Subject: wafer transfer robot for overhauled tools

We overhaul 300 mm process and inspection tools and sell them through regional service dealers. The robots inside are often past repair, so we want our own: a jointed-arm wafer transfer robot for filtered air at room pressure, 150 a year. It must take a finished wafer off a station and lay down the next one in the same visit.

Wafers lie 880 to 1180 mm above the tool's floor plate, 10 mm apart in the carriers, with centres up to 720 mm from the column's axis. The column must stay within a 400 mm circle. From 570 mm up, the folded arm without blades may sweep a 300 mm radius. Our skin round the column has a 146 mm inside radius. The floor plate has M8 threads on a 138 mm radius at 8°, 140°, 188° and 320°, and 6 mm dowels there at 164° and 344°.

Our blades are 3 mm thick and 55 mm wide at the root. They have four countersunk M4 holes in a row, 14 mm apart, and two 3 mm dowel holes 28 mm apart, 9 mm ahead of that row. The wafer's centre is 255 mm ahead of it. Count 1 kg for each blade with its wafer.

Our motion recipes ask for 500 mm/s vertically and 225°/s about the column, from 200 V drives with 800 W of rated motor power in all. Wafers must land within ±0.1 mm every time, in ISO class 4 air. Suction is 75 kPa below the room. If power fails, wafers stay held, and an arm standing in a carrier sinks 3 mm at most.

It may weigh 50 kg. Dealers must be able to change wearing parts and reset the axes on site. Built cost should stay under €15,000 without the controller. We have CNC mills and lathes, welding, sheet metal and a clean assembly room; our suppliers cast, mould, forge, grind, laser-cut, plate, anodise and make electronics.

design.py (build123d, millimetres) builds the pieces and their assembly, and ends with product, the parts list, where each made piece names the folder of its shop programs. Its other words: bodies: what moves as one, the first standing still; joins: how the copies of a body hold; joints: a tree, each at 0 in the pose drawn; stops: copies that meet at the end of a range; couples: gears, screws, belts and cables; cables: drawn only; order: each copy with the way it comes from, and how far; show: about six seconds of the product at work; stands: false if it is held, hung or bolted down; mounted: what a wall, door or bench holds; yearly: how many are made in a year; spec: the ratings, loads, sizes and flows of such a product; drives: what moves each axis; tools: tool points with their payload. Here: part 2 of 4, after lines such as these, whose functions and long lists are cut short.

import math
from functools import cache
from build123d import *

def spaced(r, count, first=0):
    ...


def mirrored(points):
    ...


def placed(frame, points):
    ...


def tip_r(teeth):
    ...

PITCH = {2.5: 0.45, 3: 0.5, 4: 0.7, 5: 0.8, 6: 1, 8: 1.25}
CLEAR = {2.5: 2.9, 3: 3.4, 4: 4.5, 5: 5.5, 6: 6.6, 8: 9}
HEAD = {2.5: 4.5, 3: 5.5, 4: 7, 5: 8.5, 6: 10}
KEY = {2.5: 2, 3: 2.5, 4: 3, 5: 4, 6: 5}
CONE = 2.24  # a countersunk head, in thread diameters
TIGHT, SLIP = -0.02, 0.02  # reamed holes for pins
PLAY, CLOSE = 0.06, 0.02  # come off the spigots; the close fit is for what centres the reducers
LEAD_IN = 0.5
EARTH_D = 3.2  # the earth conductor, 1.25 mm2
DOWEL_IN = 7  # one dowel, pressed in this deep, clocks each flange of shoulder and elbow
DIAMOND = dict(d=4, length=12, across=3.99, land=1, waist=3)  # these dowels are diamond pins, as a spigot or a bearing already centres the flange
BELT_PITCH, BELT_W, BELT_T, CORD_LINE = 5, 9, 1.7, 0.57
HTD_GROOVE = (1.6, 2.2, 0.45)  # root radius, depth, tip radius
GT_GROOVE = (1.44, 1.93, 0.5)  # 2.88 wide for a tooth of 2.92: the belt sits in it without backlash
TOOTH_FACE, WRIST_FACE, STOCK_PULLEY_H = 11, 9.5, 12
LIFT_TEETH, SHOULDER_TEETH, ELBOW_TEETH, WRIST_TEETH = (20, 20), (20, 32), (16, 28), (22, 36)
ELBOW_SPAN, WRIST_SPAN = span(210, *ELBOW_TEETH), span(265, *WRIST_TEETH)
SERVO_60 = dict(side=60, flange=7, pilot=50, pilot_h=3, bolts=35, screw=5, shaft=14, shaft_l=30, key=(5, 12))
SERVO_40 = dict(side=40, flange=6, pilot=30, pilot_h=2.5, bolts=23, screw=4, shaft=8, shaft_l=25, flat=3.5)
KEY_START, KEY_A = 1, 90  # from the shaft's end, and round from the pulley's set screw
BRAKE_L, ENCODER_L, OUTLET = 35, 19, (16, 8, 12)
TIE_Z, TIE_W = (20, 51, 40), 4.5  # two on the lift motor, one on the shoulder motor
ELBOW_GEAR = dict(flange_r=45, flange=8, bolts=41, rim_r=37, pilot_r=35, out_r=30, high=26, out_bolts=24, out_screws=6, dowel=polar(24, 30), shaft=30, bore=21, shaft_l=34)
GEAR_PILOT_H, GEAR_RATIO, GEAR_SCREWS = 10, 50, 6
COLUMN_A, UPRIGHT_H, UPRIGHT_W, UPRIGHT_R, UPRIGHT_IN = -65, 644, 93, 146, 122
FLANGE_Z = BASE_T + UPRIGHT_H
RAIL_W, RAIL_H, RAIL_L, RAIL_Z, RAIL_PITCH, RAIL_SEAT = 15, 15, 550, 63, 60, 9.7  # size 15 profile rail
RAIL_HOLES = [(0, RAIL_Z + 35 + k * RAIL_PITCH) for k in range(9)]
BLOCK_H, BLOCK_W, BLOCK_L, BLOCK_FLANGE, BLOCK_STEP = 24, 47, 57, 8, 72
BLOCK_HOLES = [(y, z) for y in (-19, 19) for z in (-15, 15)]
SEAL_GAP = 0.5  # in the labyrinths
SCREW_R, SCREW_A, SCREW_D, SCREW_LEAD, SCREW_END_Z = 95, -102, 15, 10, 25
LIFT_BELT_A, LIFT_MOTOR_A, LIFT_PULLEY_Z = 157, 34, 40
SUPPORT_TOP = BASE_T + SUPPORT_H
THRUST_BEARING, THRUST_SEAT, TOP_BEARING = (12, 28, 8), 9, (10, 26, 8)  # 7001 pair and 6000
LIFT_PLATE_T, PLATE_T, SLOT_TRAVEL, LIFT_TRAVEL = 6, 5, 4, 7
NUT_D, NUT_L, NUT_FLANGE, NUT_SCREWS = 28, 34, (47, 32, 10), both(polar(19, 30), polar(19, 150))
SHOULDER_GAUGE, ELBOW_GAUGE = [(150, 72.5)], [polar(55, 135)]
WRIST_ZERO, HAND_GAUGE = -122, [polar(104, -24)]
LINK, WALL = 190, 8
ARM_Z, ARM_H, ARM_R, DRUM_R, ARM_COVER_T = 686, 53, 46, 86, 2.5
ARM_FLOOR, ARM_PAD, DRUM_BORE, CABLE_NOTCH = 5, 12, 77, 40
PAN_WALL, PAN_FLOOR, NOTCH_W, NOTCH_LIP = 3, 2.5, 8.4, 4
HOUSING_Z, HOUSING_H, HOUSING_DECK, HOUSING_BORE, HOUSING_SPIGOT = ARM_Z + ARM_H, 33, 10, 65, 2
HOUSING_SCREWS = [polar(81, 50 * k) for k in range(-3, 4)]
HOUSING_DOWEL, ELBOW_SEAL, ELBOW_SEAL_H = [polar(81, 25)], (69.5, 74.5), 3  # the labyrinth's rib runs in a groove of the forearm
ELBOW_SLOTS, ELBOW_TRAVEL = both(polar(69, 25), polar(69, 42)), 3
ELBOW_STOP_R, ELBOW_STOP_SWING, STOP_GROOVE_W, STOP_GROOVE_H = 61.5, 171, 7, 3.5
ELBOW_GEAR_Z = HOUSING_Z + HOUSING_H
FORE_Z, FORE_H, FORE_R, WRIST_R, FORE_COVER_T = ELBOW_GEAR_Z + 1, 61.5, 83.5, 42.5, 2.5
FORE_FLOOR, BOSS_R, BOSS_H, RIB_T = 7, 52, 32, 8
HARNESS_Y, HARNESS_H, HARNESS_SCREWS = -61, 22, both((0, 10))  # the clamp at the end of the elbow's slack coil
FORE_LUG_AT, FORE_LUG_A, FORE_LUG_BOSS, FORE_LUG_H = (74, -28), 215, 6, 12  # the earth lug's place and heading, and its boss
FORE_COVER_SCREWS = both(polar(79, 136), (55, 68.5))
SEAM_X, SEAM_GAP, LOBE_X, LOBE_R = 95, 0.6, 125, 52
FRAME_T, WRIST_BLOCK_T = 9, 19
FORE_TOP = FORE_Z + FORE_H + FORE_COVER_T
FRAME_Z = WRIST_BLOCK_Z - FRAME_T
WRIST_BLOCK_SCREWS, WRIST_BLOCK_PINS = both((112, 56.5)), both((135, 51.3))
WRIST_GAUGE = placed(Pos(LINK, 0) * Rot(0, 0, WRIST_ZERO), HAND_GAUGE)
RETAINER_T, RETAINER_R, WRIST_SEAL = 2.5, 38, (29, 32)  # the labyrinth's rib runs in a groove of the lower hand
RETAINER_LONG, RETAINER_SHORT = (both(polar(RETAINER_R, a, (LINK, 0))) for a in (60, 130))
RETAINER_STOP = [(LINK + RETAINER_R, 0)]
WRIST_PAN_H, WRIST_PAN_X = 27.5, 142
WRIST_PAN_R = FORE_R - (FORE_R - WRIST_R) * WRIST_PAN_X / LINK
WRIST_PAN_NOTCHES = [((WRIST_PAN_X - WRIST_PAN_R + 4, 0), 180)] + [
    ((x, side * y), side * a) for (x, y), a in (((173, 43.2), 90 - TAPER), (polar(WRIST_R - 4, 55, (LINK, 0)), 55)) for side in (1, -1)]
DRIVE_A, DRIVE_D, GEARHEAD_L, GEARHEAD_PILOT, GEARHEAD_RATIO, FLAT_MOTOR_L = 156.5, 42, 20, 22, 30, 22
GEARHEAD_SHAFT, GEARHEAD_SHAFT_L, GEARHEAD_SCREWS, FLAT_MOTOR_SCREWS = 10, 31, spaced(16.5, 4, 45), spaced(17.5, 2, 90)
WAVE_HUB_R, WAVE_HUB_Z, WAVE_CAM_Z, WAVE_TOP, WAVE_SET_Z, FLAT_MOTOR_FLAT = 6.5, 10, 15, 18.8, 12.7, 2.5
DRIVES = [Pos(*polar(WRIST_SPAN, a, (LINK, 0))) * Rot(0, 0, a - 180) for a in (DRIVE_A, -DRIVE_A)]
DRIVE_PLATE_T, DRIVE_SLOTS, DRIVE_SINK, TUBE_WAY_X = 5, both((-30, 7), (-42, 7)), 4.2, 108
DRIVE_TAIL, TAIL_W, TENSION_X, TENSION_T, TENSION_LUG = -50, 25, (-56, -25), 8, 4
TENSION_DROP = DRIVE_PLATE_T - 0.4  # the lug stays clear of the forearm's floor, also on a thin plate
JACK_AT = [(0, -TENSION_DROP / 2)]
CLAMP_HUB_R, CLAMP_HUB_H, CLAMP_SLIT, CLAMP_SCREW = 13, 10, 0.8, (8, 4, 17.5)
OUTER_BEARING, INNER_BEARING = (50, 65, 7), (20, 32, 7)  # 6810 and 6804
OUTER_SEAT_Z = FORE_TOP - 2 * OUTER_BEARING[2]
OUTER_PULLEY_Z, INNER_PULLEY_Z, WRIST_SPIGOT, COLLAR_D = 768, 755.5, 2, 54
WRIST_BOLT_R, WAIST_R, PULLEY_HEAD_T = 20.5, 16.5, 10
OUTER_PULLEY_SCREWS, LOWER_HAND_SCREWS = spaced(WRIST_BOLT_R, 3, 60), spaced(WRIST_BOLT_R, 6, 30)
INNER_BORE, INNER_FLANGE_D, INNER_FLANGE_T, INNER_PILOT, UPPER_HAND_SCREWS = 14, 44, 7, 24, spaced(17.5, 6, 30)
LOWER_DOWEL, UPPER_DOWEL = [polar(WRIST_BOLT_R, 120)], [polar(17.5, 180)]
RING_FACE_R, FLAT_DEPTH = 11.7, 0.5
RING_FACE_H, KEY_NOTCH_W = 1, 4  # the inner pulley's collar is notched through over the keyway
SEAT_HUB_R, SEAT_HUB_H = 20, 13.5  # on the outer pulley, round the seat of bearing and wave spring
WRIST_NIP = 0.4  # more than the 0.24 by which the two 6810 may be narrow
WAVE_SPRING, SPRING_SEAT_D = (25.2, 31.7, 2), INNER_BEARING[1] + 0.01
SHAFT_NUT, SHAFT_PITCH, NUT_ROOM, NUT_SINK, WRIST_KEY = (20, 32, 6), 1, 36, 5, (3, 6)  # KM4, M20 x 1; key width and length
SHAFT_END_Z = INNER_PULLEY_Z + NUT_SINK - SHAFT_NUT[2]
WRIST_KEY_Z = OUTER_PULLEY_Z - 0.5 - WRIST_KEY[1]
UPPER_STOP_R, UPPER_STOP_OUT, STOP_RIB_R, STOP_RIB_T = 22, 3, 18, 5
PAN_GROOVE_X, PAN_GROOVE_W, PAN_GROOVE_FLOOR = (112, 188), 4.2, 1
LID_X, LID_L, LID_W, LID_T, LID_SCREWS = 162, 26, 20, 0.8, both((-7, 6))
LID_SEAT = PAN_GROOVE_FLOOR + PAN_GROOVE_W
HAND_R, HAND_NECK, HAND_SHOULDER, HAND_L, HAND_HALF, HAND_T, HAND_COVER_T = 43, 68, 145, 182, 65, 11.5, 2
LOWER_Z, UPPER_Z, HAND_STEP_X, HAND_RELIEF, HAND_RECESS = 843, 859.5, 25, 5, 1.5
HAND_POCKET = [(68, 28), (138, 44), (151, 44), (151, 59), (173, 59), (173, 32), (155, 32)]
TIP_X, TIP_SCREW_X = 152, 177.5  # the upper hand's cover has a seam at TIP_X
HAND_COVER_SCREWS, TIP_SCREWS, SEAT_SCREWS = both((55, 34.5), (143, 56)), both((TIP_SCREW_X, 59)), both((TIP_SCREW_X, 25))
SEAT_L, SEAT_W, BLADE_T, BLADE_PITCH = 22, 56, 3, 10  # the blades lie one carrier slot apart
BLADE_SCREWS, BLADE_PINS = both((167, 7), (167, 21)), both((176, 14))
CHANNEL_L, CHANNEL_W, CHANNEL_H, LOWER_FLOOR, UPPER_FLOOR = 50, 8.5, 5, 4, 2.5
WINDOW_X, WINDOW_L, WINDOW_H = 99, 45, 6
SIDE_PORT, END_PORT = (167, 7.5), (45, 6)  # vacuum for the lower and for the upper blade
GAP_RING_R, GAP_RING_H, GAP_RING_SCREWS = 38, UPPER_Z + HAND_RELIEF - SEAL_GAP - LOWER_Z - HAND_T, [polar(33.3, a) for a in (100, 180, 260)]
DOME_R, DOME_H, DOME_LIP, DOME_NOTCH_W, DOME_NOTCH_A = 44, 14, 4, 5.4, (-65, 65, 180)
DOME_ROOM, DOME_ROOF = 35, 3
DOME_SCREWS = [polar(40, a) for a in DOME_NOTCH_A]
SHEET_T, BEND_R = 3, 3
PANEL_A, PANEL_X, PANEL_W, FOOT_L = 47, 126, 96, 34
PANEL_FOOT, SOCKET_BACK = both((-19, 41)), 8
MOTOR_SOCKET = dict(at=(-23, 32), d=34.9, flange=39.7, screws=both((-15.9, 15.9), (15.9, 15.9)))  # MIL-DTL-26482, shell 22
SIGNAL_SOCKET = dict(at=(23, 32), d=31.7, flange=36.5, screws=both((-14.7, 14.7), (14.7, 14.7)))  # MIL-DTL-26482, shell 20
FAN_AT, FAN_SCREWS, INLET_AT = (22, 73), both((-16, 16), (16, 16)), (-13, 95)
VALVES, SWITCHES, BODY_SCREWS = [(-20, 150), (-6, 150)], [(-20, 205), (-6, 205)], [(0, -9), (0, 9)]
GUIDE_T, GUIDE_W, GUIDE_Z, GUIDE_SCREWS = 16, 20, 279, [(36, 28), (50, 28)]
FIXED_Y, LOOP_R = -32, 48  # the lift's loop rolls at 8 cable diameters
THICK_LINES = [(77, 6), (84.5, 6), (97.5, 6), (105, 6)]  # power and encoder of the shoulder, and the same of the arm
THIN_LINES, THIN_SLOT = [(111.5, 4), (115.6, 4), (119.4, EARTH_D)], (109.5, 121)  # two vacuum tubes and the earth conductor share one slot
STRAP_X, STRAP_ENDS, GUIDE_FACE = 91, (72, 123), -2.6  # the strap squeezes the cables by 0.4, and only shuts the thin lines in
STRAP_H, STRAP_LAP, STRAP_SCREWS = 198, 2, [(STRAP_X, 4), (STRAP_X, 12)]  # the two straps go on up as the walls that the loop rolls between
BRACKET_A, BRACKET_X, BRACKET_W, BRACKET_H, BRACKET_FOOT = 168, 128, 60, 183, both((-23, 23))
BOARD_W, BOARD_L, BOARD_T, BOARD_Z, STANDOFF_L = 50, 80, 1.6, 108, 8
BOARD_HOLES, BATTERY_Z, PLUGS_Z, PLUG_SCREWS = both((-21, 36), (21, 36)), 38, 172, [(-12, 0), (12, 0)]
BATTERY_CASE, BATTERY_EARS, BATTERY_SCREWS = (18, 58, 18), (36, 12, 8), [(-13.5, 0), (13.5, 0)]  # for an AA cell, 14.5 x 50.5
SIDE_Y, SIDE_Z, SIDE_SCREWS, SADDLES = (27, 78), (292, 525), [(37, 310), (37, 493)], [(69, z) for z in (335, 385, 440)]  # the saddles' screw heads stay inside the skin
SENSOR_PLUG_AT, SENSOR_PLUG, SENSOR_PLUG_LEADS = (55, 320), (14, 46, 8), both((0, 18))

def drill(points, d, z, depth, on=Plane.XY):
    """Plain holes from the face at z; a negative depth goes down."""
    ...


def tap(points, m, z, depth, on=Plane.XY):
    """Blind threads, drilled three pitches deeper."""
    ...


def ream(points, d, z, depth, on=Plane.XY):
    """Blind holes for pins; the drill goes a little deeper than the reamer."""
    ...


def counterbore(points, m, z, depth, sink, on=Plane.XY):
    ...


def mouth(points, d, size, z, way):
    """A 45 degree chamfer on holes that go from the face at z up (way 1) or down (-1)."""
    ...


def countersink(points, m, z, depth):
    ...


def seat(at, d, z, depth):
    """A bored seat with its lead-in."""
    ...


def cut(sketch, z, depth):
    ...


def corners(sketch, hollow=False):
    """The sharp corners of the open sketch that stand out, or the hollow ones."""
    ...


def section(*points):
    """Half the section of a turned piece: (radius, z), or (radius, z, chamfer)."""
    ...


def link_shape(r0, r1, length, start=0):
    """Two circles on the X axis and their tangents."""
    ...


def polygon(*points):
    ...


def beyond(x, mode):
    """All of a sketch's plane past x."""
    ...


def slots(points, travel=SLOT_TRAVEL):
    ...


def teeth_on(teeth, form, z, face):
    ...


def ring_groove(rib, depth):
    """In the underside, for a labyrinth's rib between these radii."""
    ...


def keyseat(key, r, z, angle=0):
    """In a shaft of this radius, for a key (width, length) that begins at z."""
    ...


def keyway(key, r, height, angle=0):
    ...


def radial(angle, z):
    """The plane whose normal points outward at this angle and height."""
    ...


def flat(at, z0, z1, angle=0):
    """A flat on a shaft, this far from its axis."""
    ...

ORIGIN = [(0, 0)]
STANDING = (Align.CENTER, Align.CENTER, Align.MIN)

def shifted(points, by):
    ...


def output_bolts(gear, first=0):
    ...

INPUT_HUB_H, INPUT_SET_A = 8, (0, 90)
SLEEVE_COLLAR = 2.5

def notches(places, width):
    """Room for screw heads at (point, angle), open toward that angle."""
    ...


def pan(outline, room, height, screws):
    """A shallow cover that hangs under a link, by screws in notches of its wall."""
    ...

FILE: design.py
def make_elbow_housing():
    gear, spigot, deck = ELBOW_GEAR, DRUM_BORE - PLAY / 2, HOUSING_H - HOUSING_DECK
    (rib_in, rib_out), crest = ELBOW_SEAL, HOUSING_H + ELBOW_SEAL_H
    with BuildPart() as housing:
        revolve(section((HOUSING_BORE, -HOUSING_SPIGOT), (spigot, -HOUSING_SPIGOT, LEAD_IN), (spigot, 0), (DRUM_R, 0, 2), (DRUM_R, HOUSING_H, LEAD_IN),
                        (rib_out, HOUSING_H), (rib_out, crest, 0.3), (rib_in, crest, 0.3), (rib_in, HOUSING_H),
                        (gear["pilot_r"], HOUSING_H, LEAD_IN), (gear["pilot_r"], deck), (HOUSING_BORE, deck)), Axis.Z)
        counterbore(HOUSING_SCREWS, 4, HOUSING_H, -HOUSING_H, 12)
        drill(spaced(gear["bolts"], GEAR_SCREWS, 30), 4, HOUSING_H, -HOUSING_DECK)
        tap(ELBOW_SLOTS, 4, -HOUSING_SPIGOT, 10)
        drill([(-ELBOW_STOP_R, 0)], 6 + TIGHT, HOUSING_H, -HOUSING_DECK)
        drill(ELBOW_GAUGE, 3 + SLIP, HOUSING_H, -HOUSING_DECK)
        ream(HOUSING_DOWEL, 4 + SLIP, 0, DOWEL_IN)
    return housing.part


def make_elbow_plate():
    with BuildPart() as plate:
        with BuildSketch() as plan:
            Circle(DRUM_BORE - 0.8)
            beyond(27, Mode.INTERSECT)
            Rectangle(200, 112, mode=Mode.INTERSECT)
            fillet(corners(plan), 4)
            with Locations((ELBOW_SPAN, 0)):
                Circle(SERVO_40["pilot"] / 2 + 0.15, mode=Mode.SUBTRACT)
            slots(ELBOW_SLOTS, ELBOW_TRAVEL)
        extrude(amount=PLATE_T)
        drill(shifted(spaced(SERVO_40["bolts"], 4, 45), (ELBOW_SPAN, 0)), 4, 0, PLATE_T)
    return plate.part


# Forearm

def make_forearm():
    gear, step = ELBOW_GEAR, FRAME_Z - FORE_Z
    output = ELBOW_GEAR_Z + gear["high"] - FORE_Z
    inside = link_shape(FORE_R - WALL, WRIST_R - WALL, LINK)
    with BuildPart() as arm:
        extrude(link_shape(FORE_R, WRIST_R, LINK), FORE_H)
        with BuildSketch() as wrist_end:
            beyond(SEAM_X, Mode.ADD)
        cut(wrist_end.sketch, step, FORE_H)
        cut(inside, BOSS_H, FORE_H)
        with BuildSketch() as wells:
            add(inside)
            Circle(BOSS_R, mode=Mode.SUBTRACT)
            with PolarLocations(BOSS_R + 10, 3, 90, 270):
                Rectangle(50, RIB_T, mode=Mode.SUBTRACT)
            fillet(corners(wells), 8.5)
        cut(wells.sketch, FORE_FLOOR, BOSS_H)
        with Locations(FORE_LUG_AT):
            Cylinder(FORE_LUG_BOSS, FORE_LUG_H, align=STANDING)
        drill([FORE_LUG_AT], 4, 0, FORE_LUG_H)
        with BuildSketch() as belt_way:
            for drive in DRIVES:
                add(drive * link_shape(DRIVE_D / 2 + 1.5, WRIST_R - WALL - 1, WRIST_SPAN))
            fillet(corners(belt_way, hollow=True), 1.5)
        cut(belt_way.sketch, 0, FORE_FLOOR)
        drill(ORIGIN, 2 * gear["flange_r"] + 4, 0, output - 3)
        seat((0, 0), 2 * gear["out_r"], output - 3, 3)
        drill(ORIGIN, gear["bore"] + 4.2, output, SLEEVE_COLLAR)
        seat((0, 0), gear["bore"] - 1, BOSS_H, -BOSS_H)
        drill(output_bolts(gear, 30), CLEAR[4], 0, BOSS_H)
        with BuildSketch() as stop_groove:
            SlotArc(Edge.make_circle(ELBOW_STOP_R, start_angle=180 - ELBOW_STOP_SWING, end_angle=180 + ELBOW_STOP_SWING), STOP_GROOVE_W)
        cut(stop_groove.sketch, 0, STOP_GROOVE_H)
        ring_groove(ELBOW_SEAL, ELBOW_GEAR_Z + ELBOW_SEAL_H + SEAL_GAP - FORE_Z)
        drill(placed(Rot(0, 0, 30), [gear["dowel"]]), 4 + TIGHT, 0, BOSS_H)
        drill(ELBOW_GAUGE, 3 + SLIP, 0, FORE_FLOOR)
        tap(shifted(HARNESS_SCREWS, (0, HARNESS_Y)), 3, BOSS_H, -9)
        tap(FORE_COVER_SCREWS, 3, FORE_H, -8)
        tap(WRIST_BLOCK_SCREWS + RETAINER_LONG, 3, step, -11)
        ream(WRIST_BLOCK_PINS, 3 + TIGHT, step, -6)
        drill(WRIST_GAUGE, CLEAR[4], 0, step)
        counterbore([p for drive in DRIVES for p in placed(drive, DRIVE_SLOTS)], 4, 0, FORE_FLOOR, DRIVE_SINK)
        drill([WRIST_PAN_NOTCHES[0][0]], 3, 0, FORE_FLOOR)
        drill([(TUBE_WAY_X, 0)], 9, 0, FORE_FLOOR)
        tap([at for at, _ in WRIST_PAN_NOTCHES[1:]], 3, 0, 8)
    return arm.part


def make_forearm_cover():
    with BuildPart() as cover:
        with BuildSketch() as plan:
            add(link_shape(FORE_R, WRIST_R, LINK))
            beyond(SEAM_X, Mode.SUBTRACT)
            fillet(corners(plan), 1)
            with Locations((LOBE_X, 0)):
                Circle(LOBE_R + SEAM_GAP, mode=Mode.SUBTRACT)
            fillet(corners(plan), 6)
        extrude(amount=FORE_COVER_T)
        countersink(FORE_COVER_SCREWS, 3, FORE_COVER_T, -FORE_COVER_T)
    return cover.part


def make_wrist_frame():
    with BuildPart() as frame:
        with BuildSketch() as plan:
            add(link_shape(FORE_R, WRIST_R, LINK))
            add(link_shape(FORE_R - WALL, WRIST_R - WALL, LINK), mode=Mode.SUBTRACT)
            beyond(SEAM_X + SEAM_GAP, Mode.INTERSECT)
            fillet(corners(plan), 1.5)
        extrude(amount=FRAME_T)
        drill(WRIST_BLOCK_SCREWS + RETAINER_LONG, CLEAR[3], 0, FRAME_T)
        drill(WRIST_BLOCK_PINS, 3 + SLIP, 0, FRAME_T)
        drill(WRIST_GAUGE, CLEAR[4], 0, FRAME_T)
    return frame.part


def make_wrist_block():
    top = WRIST_BLOCK_T
    with BuildPart() as block:
        with BuildSketch() as plan:
            add(link_shape(FORE_R, WRIST_R, LINK))
            beyond(SEAM_X + SEAM_GAP, Mode.INTERSECT)
            fillet(corners(plan), 1.5)
            with Locations((LOBE_X, 0)):
                Circle(LOBE_R)
            fillet(corners(plan, hollow=True), 5.5)
        extrude(amount=top)
        chamfer(block.edges().group_by(Axis.Z)[-1], 1)
        for across, roof in ((DRIVE_D + 2, 5), (29, 1.5)):  # room for the motors and their encoders to slide
            with BuildSketch() as pockets:
                with Locations(*DRIVES):
                    SlotCenterToCenter(SLOT_TRAVEL, across)
            cut(pockets.sketch, 0, top - roof)
        drill([(LINK, 0)], 2 * WRIST_R + 1, top, -WRIST_NIP)
        seat((LINK, 0), OUTER_BEARING[1], top - WRIST_NIP, WRIST_NIP - 2 * OUTER_BEARING[2])
        drill([(LINK, 0)], OUTER_BEARING[1] - 5, 0, top)
        countersink(WRIST_BLOCK_SCREWS, 3, top, -top)
        drill(RETAINER_LONG, CLEAR[3], 0, top)
        ream(RETAINER_STOP, 5 + TIGHT, top, -10.5)
        tap(RETAINER_SHORT, 3, top, -9)
        ream(WRIST_BLOCK_PINS, 3 + SLIP, 0, 7)
        drill(WRIST_GAUGE, 4 + SLIP, 0, top)
    return block.part


def make_retainer():
    """Clamps the outer rings, and makes a labyrinth with the shaft's collar and the lower hand. It stands clear of the block,
    so its screws are tightened crosswise to 0.5 N m only, with thread lock"""
    bore, ring_r, (rib_in, rib_out) = COLLAR_D / 2 + 0.3, OUTER_BEARING[1] / 2 - 2.5, WRIST_SEAL
    land, crest = LOWER_Z - SEAL_GAP - FORE_TOP, OUTER_TOP - SEAL_GAP - FORE_TOP
    with BuildPart() as ring:
        revolve(section((bore, SEAL_GAP), (ring_r, SEAL_GAP), (ring_r, 0), (WRIST_R, 0), (WRIST_R, RETAINER_T), (rib_out, RETAINER_T),
                        (rib_out, crest, 0.3), (rib_in, crest, 0.3), (rib_in, land), (bore, land)), Axis.Z)
        countersink(shifted(RETAINER_LONG + RETAINER_SHORT, (-LINK, 0)), 3, RETAINER_T, -RETAINER_T)
        drill(shifted(RETAINER_STOP, (-LINK, 0)), CLEAR[5], 0, RETAINER_T)
    return ring.part


def lid_shape():
    with BuildSketch() as plan:
        RectangleRounded(LID_L, LID_W, 3)
    return plan.sketch


def make_wrist_pan():
    outline, room = (link_shape(WRIST_PAN_R - inset, WRIST_R - inset, LINK - WRIST_PAN_X, WRIST_PAN_X) for inset in (0, PAN_WALL))
    with BuildPart() as tray:
        add(pan(outline, room, WRIST_PAN_H, WRIST_PAN_NOTCHES))
        with BuildSketch(Plane.XY.offset(PAN_FLOOR)) as rib:  # stop of the upper wrist
            add(outline)
            add(room, mode=Mode.SUBTRACT)
            with Locations((LINK + STOP_RIB_R, 0)):
                RectangleRounded(WRIST_R - 1 - STOP_RIB_R, STOP_RIB_T, 1, align=(Align.MIN, Align.CENTER))
            with Locations((LINK, 0)):
                Rectangle(2 * WRIST_R, 4 * STOP_RIB_T, align=(Align.MIN, Align.CENTER), mode=Mode.INTERSECT)
            fillet(corners(rib, hollow=True), 5.5)
        extrude(amount=INNER_PULLEY_Z - 0.5 - (FORE_Z - WRIST_PAN_H + PAN_FLOOR), dir=(0, 0, 1))
        extrude(Pos(LID_X, 0) * lid_shape(), LID_SEAT)
        with BuildSketch() as groove:
            SlotCenterPoint((sum(PAN_GROOVE_X) / 2, 0), (PAN_GROOVE_X[1], 0), PAN_GROOVE_W)
        cut(groove.sketch, PAN_GROOVE_FLOOR, PAN_GROOVE_W)
        drill(shifted(LID_SCREWS, (LID_X, 0)), 2.5, 0, LID_SEAT)
    return tray.part


def make_tube_lid():
    with BuildPart() as lid:
        extrude(lid_shape(), LID_T)
        drill(LID_SCREWS, CLEAR[2.5], 0, LID_T)
    return lid.part


def make_drive_plate():
    r = DRIVE_D / 2 + 0.5
    with BuildPart() as plate:
        with BuildSketch() as plan:
            add(link_shape(TAIL_W / 2, r, -DRIVE_TAIL, DRIVE_TAIL))
            beyond(DRIVE_TAIL, Mode.INTERSECT)
            fillet(corners(plan), 4)
            Circle(GEARHEAD_PILOT / 2 + 0.15, mode=Mode.SUBTRACT)
            slots(DRIVE_SLOTS)
        extrude(amount=DRIVE_PLATE_T)
        countersink(GEARHEAD_SCREWS, 3, 0, DRIVE_PLATE_T)
        tap(shifted(JACK_AT, (0, DRIVE_PLATE_T)), 2.5, DRIVE_TAIL, 9, Plane.YZ)
    return plate.part


def make_tension_block():
    """The nut of the four screws that clamp a drive plate from below; the jack screw in its lug draws the belt tight"""
    (back, nose), low = TENSION_X, -TENSION_DROP
    with BuildPart() as block:
        with BuildSketch(Plane.XY.offset(low)):
            with Locations((back, 0)):
                RectangleRounded(nose - back, TAIL_W, 2.5, align=(Align.MIN, Align.CENTER))
        extrude(amount=TENSION_T - low)
        with BuildSketch() as step:
            beyond(back + TENSION_LUG, Mode.ADD)
        cut(step.sketch, low, -low)
        drill(DRIVE_SLOTS, 4, 0, TENSION_T)
        drill(JACK_AT, CLEAR[2.5], back, TENSION_LUG, Plane.YZ)
    return block.part


# Wrist shafts and hands

OUTER_TOP = LOWER_Z + HAND_RECESS
INNER_TOP = UPPER_Z + HAND_RELIEF


def make_outer_shaft():
    """Its collar, at z = 0, stands on the bearing pair; a drilling takes vacuum to the lower hand"""
    r, collar, top, low = OUTER_BEARING[0] / 2, (COLLAR_D - PLAY) / 2, OUTER_TOP - FORE_TOP, OUTER_SEAT_Z - WRIST_SPIGOT - FORE_TOP
    bearing, floor = INNER_BEARING[1] / 2, top - INNER_BEARING[2]
    with BuildPart() as shaft:
        revolve(section((13.5, low, LEAD_IN), (r, low, LEAD_IN), (r, 0), (collar, 0), (collar, top, LEAD_IN), (bearing, top, LEAD_IN), (bearing, floor), (13.5, floor)), Axis.Z)
        counterbore(OUTER_PULLEY_SCREWS, 3, top, low - top, 4.5)
        tap(LOWER_HAND_SCREWS, 3, top, -7)
        ream(LOWER_DOWEL, 3 + TIGHT, top, -5.5)
        tap([(WRIST_BOLT_R, 0)], 3, low, 5)
        tap([(WRIST_BOLT_R, 0)], 3, top, -5)
        drill([(WRIST_BOLT_R, 0)], 3 - PITCH[3], low, top - low)
    return shaft.part


def make_outer_pulley():
    """The lower hand's tube coils round its waist"""
    top, collar = OUTER_SEAT_Z - OUTER_PULLEY_Z, COLLAR_D / 2
    head = top - PULLEY_HEAD_T
    with BuildPart() as pulley:
        revolve(section((0, 0), (SEAT_HUB_R, 0), (SEAT_HUB_R, SEAT_HUB_H), (WAIST_R, SEAT_HUB_H), (WAIST_R, head), (collar, head), (collar, top), (0, top)), Axis.Z)
        teeth_on(WRIST_TEETH[1], GT_GROOVE, 0, WRIST_FACE)
        drill(ORIGIN, 26, 0, top)
        seat((0, 0), SPRING_SEAT_D, 0, INNER_BEARING[2] + WAVE_SPRING[2])
        seat((0, 0), OUTER_BEARING[0] + SLIP, top, -WRIST_SPIGOT - WRIST_NIP)
        drill(OUTER_PULLEY_SCREWS, 3, head, PULLEY_HEAD_T)
        drill([(WRIST_BOLT_R, 0)], 7, head, PULLEY_HEAD_T)
    return pulley.part


def make_inner_shaft():
    """Its shoulder, at z = 0, stands on the upper bearing; its foot is threaded M20 x 1"""
    r, bore, low, top = INNER_BEARING[0] / 2, INNER_BORE / 2, SHAFT_END_Z - OUTER_TOP, INNER_TOP - OUTER_TOP
    under, pilot = top - INNER_FLANGE_T, (INNER_PILOT - PLAY) / 2
    with BuildPart() as shaft:
        revolve(section((bore, low, 1), (r, low, 0.8), (r, 0), (RING_FACE_R, 0), (RING_FACE_R, under), (INNER_FLANGE_D / 2, under), (INNER_FLANGE_D / 2, top, LEAD_IN),
                        (pilot, top), (pilot, top + 1.5, LEAD_IN), (bore, top + 1.5, 1)), Axis.Z)
        drill(UPPER_HAND_SCREWS, 3, under, INNER_FLANGE_T)
        drill(UPPER_DOWEL, 3 + TIGHT, under, INNER_FLANGE_T)
        keyseat(WRIST_KEY, r, WRIST_KEY_Z - OUTER_TOP)
    return shaft.part


def make_inner_spacer():
    """Between the inner rings of the upper wrist's bearings"""
    bore, length = INNER_BEARING[0] / 2 + 0.1, OUTER_TOP - OUTER_PULLEY_Z - 2 * INNER_BEARING[2]
    with BuildPart() as spacer:
        revolve(section((bore, 0, 0.3), (RING_FACE_R, 0), (RING_FACE_R, length), (bore, length, 0.3)), Axis.Z)
    return spacer.part


def make_inner_pulley():
    """Keyed to its shaft; the nut draws it against the bearings, and that grip carries the torque"""
    bore, top = INNER_BEARING[0] + SLIP, OUTER_PULLEY_Z - INNER_PULLEY_Z
    with BuildPart() as pulley:
        Cylinder(RING_FACE_R + 1, top - RING_FACE_H, align=STANDING)
        Cylinder(RING_FACE_R, top, align=STANDING)
        teeth_on(WRIST_TEETH[1], GT_GROOVE, 0, WRIST_FACE)
        seat((0, 0), bore, top, -top)
        seat((0, 0), NUT_ROOM, 0, NUT_SINK)
        keyway(WRIST_KEY, INNER_BEARING[0] / 2, top)
        with BuildSketch() as notch:
            Rectangle(RING_FACE_R + 1, KEY_NOTCH_W, align=(Align.MIN, Align.CENTER))
        cut(notch.sketch, top - RING_FACE_H, RING_FACE_H)
        drill([(-UPPER_STOP_R, 0)], 4 + TIGHT, 0, WRIST_FACE)
    return pulley.part


def hand_shape():
    with BuildSketch() as plan:
        with BuildLine():
            Polyline(*mirrored([(0, HAND_R), (HAND_NECK, HAND_R), (HAND_SHOULDER, HAND_HALF), (HAND_L, HAND_HALF)]))
            ThreePointArc((0, HAND_R), (-HAND_R, 0), (0, -HAND_R))
        make_face()
        fillet([v for v in corners(plan) if v.X > HAND_SHOULDER + 1], 1.5)
        fillet(corners(plan) + corners(plan, hollow=True), 25)
    return plan.sketch


def hand_pocket(start, round_start):
    half = HAND_POCKET[0][1]
    with BuildSketch() as room:
        add(polygon(*mirrored([(start, half), *HAND_POCKET])))
        if round_start:
            Circle(half)
        fillet(corners(room, hollow=True), 2)
        fillet(corners(room), 5.5)
    return room.sketch


def blade_seat():
    with BuildSketch() as plan:
        with Locations((HAND_L, 0)):
            RectangleRounded(2 * SEAT_L, SEAT_W, 5.5)
    return plan.sketch


def make_lower_hand():
    with BuildPart() as hand:
        extrude(hand_shape(), HAND_T)
        cut(hand_pocket(0, True), LOWER_FLOOR, HAND_T)
        cut(blade_seat(), HAND_T - BLADE_T, BLADE_T)
        seat((0, 0), COLLAR_D, 0, HAND_RECESS)
        drill(ORIGIN, 28, 0, HAND_T)
        ring_groove(WRIST_SEAL, HAND_RECESS)
        drill(LOWER_HAND_SCREWS, CLEAR[3], 0, HAND_T)
        drill(LOWER_DOWEL, 3 + SLIP, 0, HAND_T)
        drill([(WRIST_BOLT_R, 0)], 8, 0, HAND_T)
        tap(HAND_COVER_SCREWS + TIP_SCREWS + GAP_RING_SCREWS, 2.5, HAND_T, -7)
        drill(BLADE_SCREWS, 4, 0, HAND_T)
        drill(BLADE_PINS, 3 + SLIP, 0, HAND_T)
        drill(HAND_GAUGE, 4 + SLIP, 0, HAND_T)
        ream([(-RETAINER_R, 0)], 4 + TIGHT, 0, 7)
        drill([SIDE_PORT], 5, -HAND_HALF, 7, Plane.XZ)
    return hand.part


def make_upper_hand():
    seat_depth = LOWER_Z + HAND_T + BLADE_PITCH - UPPER_Z
    slant = math.degrees(math.atan2(HAND_HALF - HAND_R, HAND_SHOULDER - HAND_NECK))
    edge = HAND_R + (WINDOW_X - HAND_NECK) * math.tan(math.radians(slant))
    with BuildPart() as hand:
        extrude(hand_shape(), HAND_T)
        cut(hand_pocket(DOME_R, False), UPPER_FLOOR, HAND_T)
        with BuildSketch() as relief:
            Rectangle(200, 200)
            beyond(HAND_STEP_X, Mode.SUBTRACT)
            Circle(GAP_RING_R + 1.5)
        cut(relief.sketch, 0, HAND_RELIEF)
        cut(blade_seat(), 0, seat_depth)
        with BuildSketch() as tube_way:
            Rectangle(CHANNEL_L, CHANNEL_W, align=(Align.MIN, Align.CENTER))
        cut(tube_way.sketch, HAND_T - CHANNEL_H, CHANNEL_H)
        with BuildSketch() as windows:
            with Locations(*[Pos(WINDOW_X, side * edge) * Rot(0, 0, side * slant) for side in (1, -1)]):
                Rectangle(WINDOW_L, 44)
        cut(windows.sketch, HAND_T - WINDOW_H, WINDOW_H)
        seat((0, 0), INNER_PILOT, HAND_RELIEF, HAND_T)
        drill(UPPER_HAND_SCREWS, CLEAR[3], 0, HAND_T)
        drill(UPPER_DOWEL, 3 + SLIP, 0, HAND_T)
        drill(HAND_COVER_SCREWS + TIP_SCREWS + SEAT_SCREWS + DOME_SCREWS, 2.5, 0, HAND_T)
        drill(BLADE_SCREWS, 4, 0, HAND_T)
        drill(BLADE_PINS, 3 + SLIP, 0, HAND_T)
        drill(HAND_GAUGE, 4 + SLIP, 0, HAND_T)
        drill([END_PORT], 5, HAND_L, -10, Plane.YZ)
    return hand.part


def make_lower_cover():
    with BuildPart() as cover:
        with BuildSketch() as plan:
            add(hand_shape())
            beyond(HAND_STEP_X, Mode.INTERSECT)
            Circle(GAP_RING_R + SEAM_GAP, mode=Mode.SUBTRACT)
            add(blade_seat(), mode=Mode.SUBTRACT)
            fillet(corners(plan), 1)
        extrude(amount=HAND_COVER_T)
        countersink(HAND_COVER_SCREWS + TIP_SCREWS, 2.5, HAND_COVER_T, -HAND_COVER_T)
        drill(HAND_GAUGE, CLEAR[4], 0, HAND_COVER_T)
    return cover.part


def make_upper_cover():
    with BuildPart() as cover:
        with BuildSketch() as plan:
            add(hand_shape())
            beyond(TIP_X, Mode.SUBTRACT)
            fillet(corners(plan), 1)
        extrude(amount=HAND_COVER_T)
        drill(ORIGIN, 2 * DOME_ROOM, 0, HAND_COVER_T)
        drill(DOME_SCREWS, CLEAR[2.5], 0, HAND_COVER_T)
        countersink(HAND_COVER_SCREWS, 2.5, HAND_COVER_T, -HAND_COVER_T)
    return cover.part


def make_tip_cover():
    with BuildPart() as cover:
        with BuildSketch() as plan:
            add(hand_shape())
            beyond(TIP_X + SEAM_GAP, Mode.INTERSECT)
            fillet(corners(plan), 1)
        extrude(amount=HAND_COVER_T)
        countersink(TIP_SCREWS + SEAT_SCREWS, 2.5, HAND_COVER_T, -HAND_COVER_T)
    return cover.part


def make_gap_ring():
    bore = INNER_FLANGE_D / 2 + SEAL_GAP
    with BuildPart() as ring:
        revolve(section((bore, 0), (GAP_RING_R, 0), (GAP_RING_R, GAP_RING_H, LEAD_IN), (bore, GAP_RING_H, LEAD_IN)), Axis.Z)
        counterbore(GAP_RING_SCREWS, 2.5, GAP_RING_H, -GAP_RING_H, 3)
    return ring.part


def make_wrist_cap():
    with BuildPart() as cap:
        Cylinder(DOME_R, DOME_H, align=STANDING)
        fillet(cap.edges().group_by(Axis.Z)[-1], 4)
        drill(ORIGIN, 2 * DOME_ROOM, 0, DOME_H - DOME_ROOF)
        cut(notches(zip(DOME_SCREWS, DOME_NOTCH_A), DOME_NOTCH_W), DOME_LIP, DOME_H)
        drill(DOME_SCREWS, CLEAR[2.5], 0, DOME_H)
    return cap.part


# Brackets, cable guides and board

def angle_sheet(width, height, head=False):
    """A wall whose inner face is x = 0, on a foot that is bent inward; a head is bent the same way."""
    tip = SHEET_T - FOOT_L
    top = [(tip, height), (tip, height - SHEET_T), (0, height - SHEET_T)] if head else [(0, height)]
    bends = [(0, SHEET_T)] + [(height, height - SHEET_T)] * head
    with BuildPart() as sheet:
        with BuildSketch(Plane.XZ) as side:
            add(polygon((tip, 0), (SHEET_T, 0), (SHEET_T, height), *top, (0, SHEET_T), (tip, SHEET_T)))
            for outer, inner in bends:
                fillet(side.vertices().sort_by_distance((SHEET_T, outer, 0))[0], BEND_R + SHEET_T)
                fillet(side.vertices().sort_by_distance((0, inner, 0))[0], BEND_R)
        extrude(amount=width / 2, both=True)
        fillet(sheet.edges().filter_by(Axis.Z).group_by(Axis.X)[0], 3)
        if not head:
            fillet(sheet.edges().filter_by(Axis.X).group_by(Axis.Z)[-1], 3)
    return sheet.part


PANEL_GUIDE_SCREWS = [(y + FIXED_Y, GUIDE_Z + GUIDE_T / 2) for y in (6, 15.5)]
SOCKET_HOLES = [p for shell in (MOTOR_SOCKET, SIGNAL_SOCKET) for p in shifted(shell["screws"], shell["at"])]
VALVE_HOLES = [p for at in VALVES + SWITCHES for p in shifted(BODY_SCREWS, at)]
BRACKET_HOLES = shifted(BATTERY_SCREWS, (0, BATTERY_Z)) + shifted(PLUG_SCREWS, (0, PLUGS_Z))


def make_panel():
    with BuildPart() as panel:
        add(angle_sheet(PANEL_W, UPRIGHT_H, head=True))
        drill(PANEL_FOOT, CLEAR[4], 0, UPRIGHT_H)
        for shell in (MOTOR_SOCKET, SIGNAL_SOCKET):
            drill([shell["at"]], shell["d"] + 0.4, 0, SHEET_T, Plane.YZ)
        drill([FAN_AT], 36, 0, SHEET_T, Plane.YZ)
        drill(SOCKET_HOLES + shifted(FAN_SCREWS, FAN_AT), 3, 0, SHEET_T, Plane.YZ)
        drill([INLET_AT], 12.4, 0, SHEET_T, Plane.YZ)
        drill(VALVE_HOLES, CLEAR[3], 0, SHEET_T, Plane.YZ)
        drill(PANEL_GUIDE_SCREWS, CLEAR[4], 0, SHEET_T, Plane.YZ)
    return panel.part


def make_board_bracket():
    with BuildPart() as bracket:
        add(angle_sheet(BRACKET_W, BRACKET_H))
        drill(BRACKET_FOOT, CLEAR[4], 0, SHEET_T)
        drill(shifted(BOARD_HOLES, (0, BOARD_Z)), 4.2, 0, SHEET_T, Plane.YZ)
        drill(BRACKET_HOLES, CLEAR[3], 0, SHEET_T, Plane.YZ)
    return bracket.part

def make_side_bracket():
    """Drawn in the plane of the upright's inner face."""
    (y0, y1), (z0, z1) = SIDE_Y, SIDE_Z
    with BuildPart() as bracket:
        with BuildSketch() as plan:
            add(polygon((y0, z0), (y1, z0), (y1, z1 - 15), (y1 - 15, z1), (y0 + 20, z1), (y0, z1 - 20)))
            fillet(corners(plan), 3)
        extrude(plan.sketch, SHEET_T, dir=(0, 0, 1))
        drill(SIDE_SCREWS + SADDLES, CLEAR[4], 0, SHEET_T)
        drill(shifted(BODY_SCREWS, SENSOR_PLUG_AT), CLEAR[3], 0, SHEET_T)
        drill(shifted(SENSOR_PLUG_LEADS, SENSOR_PLUG_AT), 5.5, 0, SHEET_T)
    return bracket.part


def cable_guide(end, *arm):
    """A comb: the lines are laid in from the side, with their plugs on; arm: further corners of its outline."""
    with BuildPart() as guide:
        with BuildSketch() as plan:
            add(polygon((STRAP_ENDS[0], GUIDE_FACE), (end, GUIDE_FACE), (end, GUIDE_W), *arm))
            fillet(corners(plan), 1.5)
            for x, d in THICK_LINES:
                with Locations((x, -d / 2)):
                    SlotCenterToCenter(d, d, rotation=90, mode=Mode.SUBTRACT)
            with Locations((THIN_SLOT[0], THIN_LINES[0][1] / 2)):
                RectangleRounded(THIN_SLOT[1] - THIN_SLOT[0], GUIDE_W, EARTH_D / 2, align=(Align.MIN, Align.MAX), mode=Mode.SUBTRACT)
        extrude(plan.sketch, GUIDE_T, dir=(0, 0, 1))
        tap(STRAP_SCREWS, 4, -GUIDE_FACE, -12, Plane.XZ)
    return guide.part


def make_panel_guide():
    with BuildPart() as guide:
        add(cable_guide(PANEL_X, (STRAP_ENDS[0], GUIDE_W)))
        tap([(y - FIXED_Y, z - GUIDE_Z) for y, z in PANEL_GUIDE_SCREWS], 4, PANEL_X, -12, Plane.YZ)
    return guide.part


def make_carriage_guide():
    x, y = GUIDE_SCREWS[0]
    with BuildPart() as guide:
        add(cable_guide(STRAP_ENDS[1], (STRAP_ENDS[0], y + 7), (x - 7, y + 7), (x - 7, y - 7)))
        drill(GUIDE_SCREWS, CLEAR[4], 0, GUIDE_T)
    return guide.part


def make_cable_strap():
    with BuildPart() as strap:
        with BuildSketch():
            with Locations((STRAP_ENDS[0], -STRAP_LAP)):
                RectangleRounded(STRAP_ENDS[1] - STRAP_ENDS[0], STRAP_H, 2, align=Align.MIN)
        extrude(amount=SHEET_T)
        drill(STRAP_SCREWS, CLEAR[4], 0, SHEET_T)
    return strap.part


def make_junction_board():
    with BuildPart() as board:
        Box(BOARD_W, BOARD_L, BOARD_T, align=STANDING)
        drill(BOARD_HOLES, 3.2, 0, BOARD_T)
    return board.part


# Bought parts

def socket(across, z, depth):
    with BuildSketch() as key:
        RegularPolygon(across / 2, 6, major_radius=False)
    cut(key.sketch, z, -depth)


@cache
def fastener(name):
    """Screws and pins by their standard's name."""
    standard, size = name.split()
    d, length = (float(v) for v in size.lstrip("M").split("x"))
    tip = 0.1 * d
    with BuildPart() as part:
        if standard == "ISO4762":
            revolve(section((0, -length), (d / 2, -length, tip), (d / 2, 0), (HEAD[d] / 2, 0), (HEAD[d] / 2, d, tip), (0, d)), Axis.Z)
            socket(KEY[d], d, 0.55 * d)
        elif standard == "ISO10642":
            revolve(section((0, -length), (d / 2, -length, tip), (d / 2, (1 - CONE) * d / 2), (CONE * d / 2, 0), (0, 0)), Axis.Z)
            socket(KEY[d] - 0.5, 0, 0.44 * d)
        elif standard == "ISO4026":
            revolve(section((0, -length), (d / 2, -length, tip), (d / 2, 0), (0, 0)), Axis.Z)
            socket(d / 2, 0, d / 2)
        else:
            revolve(section((0, 0), (d / 2, 0, tip), (d / 2, length, tip), (0, length)), Axis.Z)
    return part.part


def make_arm_dowel():
    """Round where it is pressed in; its head is relieved to two lands, so that it locates along Y only."""
    r, land, waist, end = DIAMOND["d"] / 2, DIAMOND["land"] / 2, DIAMOND["waist"] / 2, DIAMOND["length"]
    head, tip = DIAMOND["across"] / 2, 0.1 * DIAMOND["d"]
    corner = math.sqrt(head**2 - land**2)
    with BuildPart() as pin:
        revolve(section((0, 0), (r, 0, tip), (r, DOWEL_IN), (head, DOWEL_IN), (head, end, tip), (0, end)), Axis.Z)
        for side in (1, -1):
            cut(polygon(*[(side * x, y) for x, y in mirrored([(waist, land), (land, corner), (land, r), (r, r)])]), DOWEL_IN, end)
    return pin.part


def tube_part(bore, outside, length):
    with BuildPart() as ring:
        Cylinder(outside / 2, length, align=STANDING)
        drill(ORIGIN, bore, 0, length)
    return ring.part


def ball_row(d, outside, width, play, mode):
    """A bearing's balls are drawn as one ring, with its outer ring"""
    with Locations((0, 0, width / 2)):
        Torus((d + outside) / 4, 0.09 * (outside - d) + 0.4 + play, mode=mode)


def inner_ring(d, outside, width):
    with BuildPart() as ring:
        add(tube_part(d, d + 0.32 * (outside - d), width))
        ball_row(d, outside, width, 0.03, Mode.SUBTRACT)
    return ring.part


def outer_ring(d, outside, width):
    with BuildPart() as ring:
        add(tube_part(d + 0.32 * (outside - d) + 0.6, outside, width))
        ball_row(d, outside, width, 0, Mode.ADD)
    return ring.part


def make_wave_spring():
    """Its three waves are drawn as a plain ring of the fitted height"""
    return tube_part(*WAVE_SPRING)


def nut_m12(height):
    with BuildPart() as nut:
        with BuildSketch():
            RegularPolygon(9, 6, major_radius=False)
            Circle(6, mode=Mode.SUBTRACT)
        extrude(amount=height)
    return nut.part


def make_locknut():
    with BuildPart() as nut:
        add(nut_m12(10.8))
        add(tube_part(12, 16.9, 14.4))
    return nut.part


def make_shaft_nut():
    with BuildPart() as nut:
        add(tube_part(*SHAFT_NUT))
        with PolarLocations(SHAFT_NUT[1] / 2, 4):
            Box(4, 4, SHAFT_NUT[2], align=STANDING, mode=Mode.SUBTRACT)
    return nut.part


def parallel_key(key, r):
    """DIN 6885 A, as it lies in a shaft of this radius, from z = 0 up."""
    with BuildPart() as bar:
        with BuildSketch(radial(0, key[1] / 2).offset(r - 0.6 * key[0])):
            SlotOverall(key[1], key[0], rotation=90)
        extrude(amount=key[0])
    return bar.part


def octagon(servo, grow=0):
    with BuildSketch() as plan:
        Rectangle(servo["side"] + 2 * grow, servo["side"] + 2 * grow)
        across = 2 * (servo["bolts"] - 0.5 + grow)
        Rectangle(across, across, rotation=45, mode=Mode.INTERSECT)
    return plan.sketch


def servo_can(servo, length, floor, roof):
    """A length of the motor's body, with a relief for each flange screw."""
    with BuildPart() as can:
        extrude(octagon(servo), length)
        drill(spaced(servo["bolts"], 4, 45), HEAD[servo["screw"]] + 0.6, 0, length)
        drill(ORIGIN, 0.55 * servo["side"], floor, length - floor - roof)
        drill(ORIGIN, servo["shaft"] + 0.1, 0, length if roof else floor)
    return can.part


def servo_stator(servo):
    """The flange face is z = 0; the shaft points down."""
    with BuildPart() as stator:
        with BuildSketch():
            RectangleRounded(servo["side"], servo["side"], servo["side"] / 10)
        extrude(amount=servo["flange"])
        with Locations((0, 0, -servo["pilot_h"])):
            Cylinder((servo["pilot"] - PLAY) / 2, servo["pilot_h"], align=STANDING)
        add(Pos(0, 0, servo["flange"]) * servo_can(servo, servo["stator"] - servo["flange"], 2, 5))
        with Locations((0, servo["side"] / 2 + OUTLET[1] / 2, servo["outlet"])):
            Box(*OUTLET)
        drill(spaced(servo["bolts"], 4, 45), CLEAR[servo["screw"]], 0, servo["flange"])
        drill(ORIGIN, servo["shaft"] + 0.1, -servo["pilot_h"], servo["stator"])
    return stator.part


def servo_rotor(servo):
    r, magnets, z0, z1 = servo["shaft"] / 2, 0.275 * servo["side"] - 0.4, servo["flange"] + 2.1, servo["stator"] - 5.1
    with BuildPart() as rotor:
        revolve(section((0, -servo["shaft_l"]), (r, -servo["shaft_l"], LEAD_IN), (r, z0), (magnets, z0), (magnets, z1), (r, z1), (r, z1 + 12), (0, z1 + 12)), Axis.Z)
        if "key" in servo:
            keyseat(servo["key"], r, KEY_START - servo["shaft_l"], KEY_A)
        else:
            flat(servo["flat"], -servo["shaft_l"], 20 - servo["shaft_l"])
    return rotor.part


def servo_encoder(servo):
    with BuildPart() as encoder:
        extrude(octagon(servo), ENCODER_L)
        chamfer(encoder.edges().group_by(Axis.Z)[-1], 2)
        drill(spaced(servo["bolts"], 4, 45), HEAD[servo["screw"]] + 0.6, 0, ENCODER_L)
        drill(ORIGIN, 0.55 * servo["side"], 0, ENCODER_L - 5)
    return encoder.part


def make_cable_tie():
    with BuildPart() as tie:
        with BuildSketch():
            add(octagon(SERVO_60, 1.2))
            with Locations(Rot(0, 0, -135) * Pos(SERVO_60["bolts"] + 2.5, 0)):
                Rectangle(5, 7)
            add(octagon(SERVO_60), mode=Mode.SUBTRACT)
        extrude(amount=TIE_W / 2, both=True)
    return tie.part


def circular_spline(gear):
    """The reducer's fixed part; its flange stands on z = 0."""
    shaft, pilot, low, top = gear["shaft"] / 2 + 0.05, gear["pilot_r"] - CLOSE / 2, -GEAR_PILOT_H, gear["high"] - 4
    with BuildPart() as spline:
        revolve(section((shaft, low), (pilot, low, LEAD_IN), (pilot, 0), (gear["flange_r"], 0), (gear["flange_r"], gear["flange"], LEAD_IN), (gear["rim_r"], gear["flange"]),
                        (gear["rim_r"], top, LEAD_IN), (gear["out_r"] + 0.05, top), (gear["out_r"] + 0.05, low + 4), (shaft, low + 4)), Axis.Z)
        drill(spaced(gear["bolts"], GEAR_SCREWS), CLEAR[4], 0, gear["flange"])
    return spline.part


def flexspline(gear):
    r, top, low = gear["out_r"] - CLOSE / 2, gear["high"], 4.1 - GEAR_PILOT_H
    with BuildPart() as cup:
        revolve(section((r - 1, low), (r, low), (r, top, LEAD_IN), (gear["bore"] / 2, top), (gear["bore"] / 2, top - 14), (r - 1, top - 14)), Axis.Z)
        drill(output_bolts(gear), 4, top, -12)
        drill([gear["dowel"]], 4 + SLIP, top, -DOWEL_IN)
    return cup.part


def wave_generator(gear):
    r, cam, low, z0 = (gear["shaft"] - SLIP) / 2, gear["out_r"] - 1.15, -gear["shaft_l"], 4.1 - GEAR_PILOT_H
    top = gear["high"] - 14.1
    with BuildPart() as shaft:
        revolve(section((gear["bore"] / 2, low), (r, low, LEAD_IN), (r, z0), (cam, z0), (cam, z0 + 9), (r, z0 + 9), (r, top), (gear["bore"] / 2, top)), Axis.Z)
        for angle in INPUT_SET_A:
            flat(gear["shaft"] / 2 - FLAT_DEPTH, low, low + TOOTH_FACE + INPUT_HUB_H, -angle)
    return shaft.part


def make_gearhead_case():
    with BuildPart() as case:
        revolve(section((5.05, -3), (GEARHEAD_PILOT / 2, -3, LEAD_IN), (GEARHEAD_PILOT / 2, 0), (DRIVE_D / 2, 0), (DRIVE_D / 2, GEARHEAD_L, LEAD_IN),
                        (13.5, GEARHEAD_L), (13.5, 4), (5.05, 4)), Axis.Z)
        drill(GEARHEAD_SCREWS, 3, 0, 7)
        drill(FLAT_MOTOR_SCREWS, 3, GEARHEAD_L, -10)
    return case.part


def make_gearhead_output():
    r, low = GEARHEAD_SHAFT / 2, -GEARHEAD_SHAFT_L
    with BuildPart() as output:
        revolve(section((0, low), (r, low, LEAD_IN), (r, 4.1), (13.4, 4.1), (13.4, 18.8), (12.6, 18.8), (12.6, 8), (0, 8)), Axis.Z)
    return output.part


def make_gearhead_wave():
    """Its D bore slides on the motor's shaft, and an M3 set screw in its hub holds it there."""
    with BuildPart() as cam:
        revolve(section((0, WAVE_HUB_Z), (WAVE_HUB_R, WAVE_HUB_Z), (WAVE_HUB_R, WAVE_CAM_Z), (12.5, WAVE_CAM_Z, LEAD_IN), (12.5, WAVE_TOP), (0, WAVE_TOP)), Axis.Z)
        with BuildSketch() as bore:
            Circle(3)
            beyond(FLAT_MOTOR_FLAT, Mode.SUBTRACT)
        cut(bore.sketch, 0, WAVE_TOP)
        mouth(ORIGIN, 6, LEAD_IN, WAVE_TOP, -1)
        drill(ORIGIN, 3, 0, WAVE_HUB_R, radial(0, WAVE_SET_Z))
    return cam.part


def make_flat_stator():
    with BuildPart() as stator:
        revolve(section((3.05, -1), (13.45, -1), (13.45, 0), (DRIVE_D / 2, 0), (DRIVE_D / 2, FLAT_MOTOR_L, LEAD_IN), (3.05, FLAT_MOTOR_L), (3.05, FLAT_MOTOR_L - 3),
                        (12, FLAT_MOTOR_L - 3), (12, 3), (3.05, 3)), Axis.Z)
        with Locations((-DRIVE_D / 2 - 1.5, 0, 5)):
            Box(7, 12, 9)
        drill(FLAT_MOTOR_SCREWS, CLEAR[3], 0, FLAT_MOTOR_L)
    return stator.part


def make_flat_rotor():
    top = FLAT_MOTOR_L - 3.1
    with BuildPart() as rotor:
        revolve(section((0, -9), (3, -9, 0.3), (3, 3.1), (11.6, 3.1), (11.6, top), (3, top), (3, top + 7), (0, top + 7)), Axis.Z)
        flat(FLAT_MOTOR_FLAT, -9, WAVE_TOP - GEARHEAD_L)
    return rotor.part


def make_flat_encoder():
    with BuildPart() as encoder:
        revolve(section((10, 0), (13.5, 0), (13.5, 8, 1), (0, 8), (0, 6), (10, 6)), Axis.Z)
    return encoder.part


def flanged_pulley(teeth, form):
    with BuildPart() as pulley:
        teeth_on(teeth, form, 1, STOCK_PULLEY_H - 2)
        with Locations((0, 0, 0), (0, 0, STOCK_PULLEY_H - 1)):
            Cylinder(tip_r(teeth) + 2.5, 1, align=STANDING)
    return pulley.part


def motor_pulley(teeth, servo):
    """With an M4 set screw, and a keyway where the shaft has a key."""
    with BuildPart() as pulley:
        add(flanged_pulley(teeth, HTD_GROOVE))
        drill(ORIGIN, servo["shaft"], 0, STOCK_PULLEY_H)
        drill(ORIGIN, 4, 0, tip_r(teeth) + 1, radial(0, STOCK_PULLEY_H / 2))
        if "key" in servo:
            keyway(servo["key"], servo["shaft"] / 2, STOCK_PULLEY_H, KEY_A)
    return pulley.part


def make_screw_pulley():
    """Without flanges; it has a D bore, and its hub bears on the thrust bearing."""
    bore, top = THRUST_BEARING[0], THRUST_Z - LIFT_PULLEY_Z
    with BuildPart() as pulley:
        teeth_on(LIFT_TEETH[1], HTD_GROOVE, 0, TOOTH_FACE)
        Cylinder(8.4, top, align=STANDING)
        drill(ORIGIN, bore, 0, top)
        with Locations((bore / 2 - 1, 0, 0)):
            Box(2, 8, STOCK_PULLEY_H, align=(Align.MIN, Align.CENTER, Align.MIN))
    return pulley.part


def make_gearhead_pulley():
    """Its slit hub is drawn shut on the shaft by an M4 screw."""
    (x, y, z), top = CLAMP_SCREW, STOCK_PULLEY_H + CLAMP_HUB_H
    with BuildPart() as pulley:
        add(flanged_pulley(WRIST_TEETH[0], GT_GROOVE))
        Cylinder(CLAMP_HUB_R, top, align=STANDING)
        drill(ORIGIN, GEARHEAD_SHAFT, 0, top)
        with Locations((0, 0, STOCK_PULLEY_H)):
            Box(2 * CLAMP_HUB_R, CLAMP_SLIT, CLAMP_HUB_H, align=(Align.MIN, Align.CENTER, Align.MIN), mode=Mode.SUBTRACT)
            Box(2 * CLAMP_HUB_R, 2 * CLAMP_HUB_R + 2, CLAMP_SLIT, align=(Align.MIN, Align.CENTER, Align.MIN), mode=Mode.SUBTRACT)
        drill([(x, z)], 4, 0, CLAMP_HUB_R, Plane.XZ)
        counterbore([(x, z)], 4, -CLAMP_HUB_R, CLAMP_HUB_R, CLAMP_HUB_R - y, Plane.XZ)
    return pulley.part


def belt(teeth, distance):
    """The driven pulley is at the origin; the belt's teeth are left out"""
    with BuildPart() as loop:
        with BuildSketch():
            add(link_shape(tip_r(teeth[1]) + BELT_T, tip_r(teeth[0]) + BELT_T, distance))
            add(link_shape(tip_r(teeth[1]), tip_r(teeth[0]), distance), mode=Mode.SUBTRACT)
        extrude(amount=BELT_W / 2, both=True)
    return loop.part


THRUST_Z = SUPPORT_TOP - THRUST_SEAT


def make_ball_screw():
    """The ball track is left out"""
    journal, r, collar = THRUST_BEARING[0] / 2, SCREW_D / 2, THRUST_Z + 2 * THRUST_BEARING[2] - SCREW_END_Z
    neck, top, tip = FLANGE_Z - SCREW_END_Z, FLANGE_Z + TOP_BEARING[2] - SCREW_END_Z, (TOP_BEARING[0] + 0.01) / 2
    with BuildPart() as screw:
        revolve(section((0, 0), (journal, 0, LEAD_IN), (journal, collar), (r, collar), (r, neck), (tip, neck), (tip, top, LEAD_IN), (0, top)), Axis.Z)
        flat(journal - 1, 0, LIFT_PULLEY_Z + STOCK_PULLEY_H - SCREW_END_Z)
    return screw.part


def make_ball_nut():
    across, flats, thick = NUT_FLANGE
    with BuildPart() as nut:
        with BuildSketch():
            Circle(across / 2)
            Rectangle(across, flats, mode=Mode.INTERSECT)
        extrude(amount=-thick)
        Cylinder((NUT_D - PLAY) / 2, NUT_L, align=STANDING)
        drill(ORIGIN, SCREW_D + 0.1, -thick, thick + NUT_L)
        counterbore(NUT_SCREWS, 4, -thick, thick, 4.5)
    return nut.part


def rail_shape(grow=0):
    half, top = RAIL_W / 2 + grow, -RAIL_H - grow
    return polygon(*mirrored([(0, half), (-4, half), (-6, half - 2), (-9, half - 2), (-11, half), (top, half)]))


def make_rail():
    holes = shifted(RAIL_HOLES, (0, -RAIL_Z))
    with BuildPart() as rail:
        extrude(rail_shape(), RAIL_L, dir=(0, 0, 1))
        drill(holes, CLEAR[4], 0, -RAIL_H, Plane.YZ)
        drill(holes, 7.5, -RAIL_SEAT, -RAIL_H, Plane.YZ)
    return rail.part


def make_guide_block():
    neck = BLOCK_FLANGE - BLOCK_H
    with BuildPart() as block:
        extrude(polygon(*mirrored([(-4.7, 15), (neck, 15), (neck, BLOCK_W / 2), (-BLOCK_H, BLOCK_W / 2)])), BLOCK_L / 2, both=True)
        cut(rail_shape(0.05), -BLOCK_L, 2 * BLOCK_L)
        drill(BLOCK_HOLES, CLEAR[4], neck, -BLOCK_FLANGE, Plane.YZ)
    return block.part
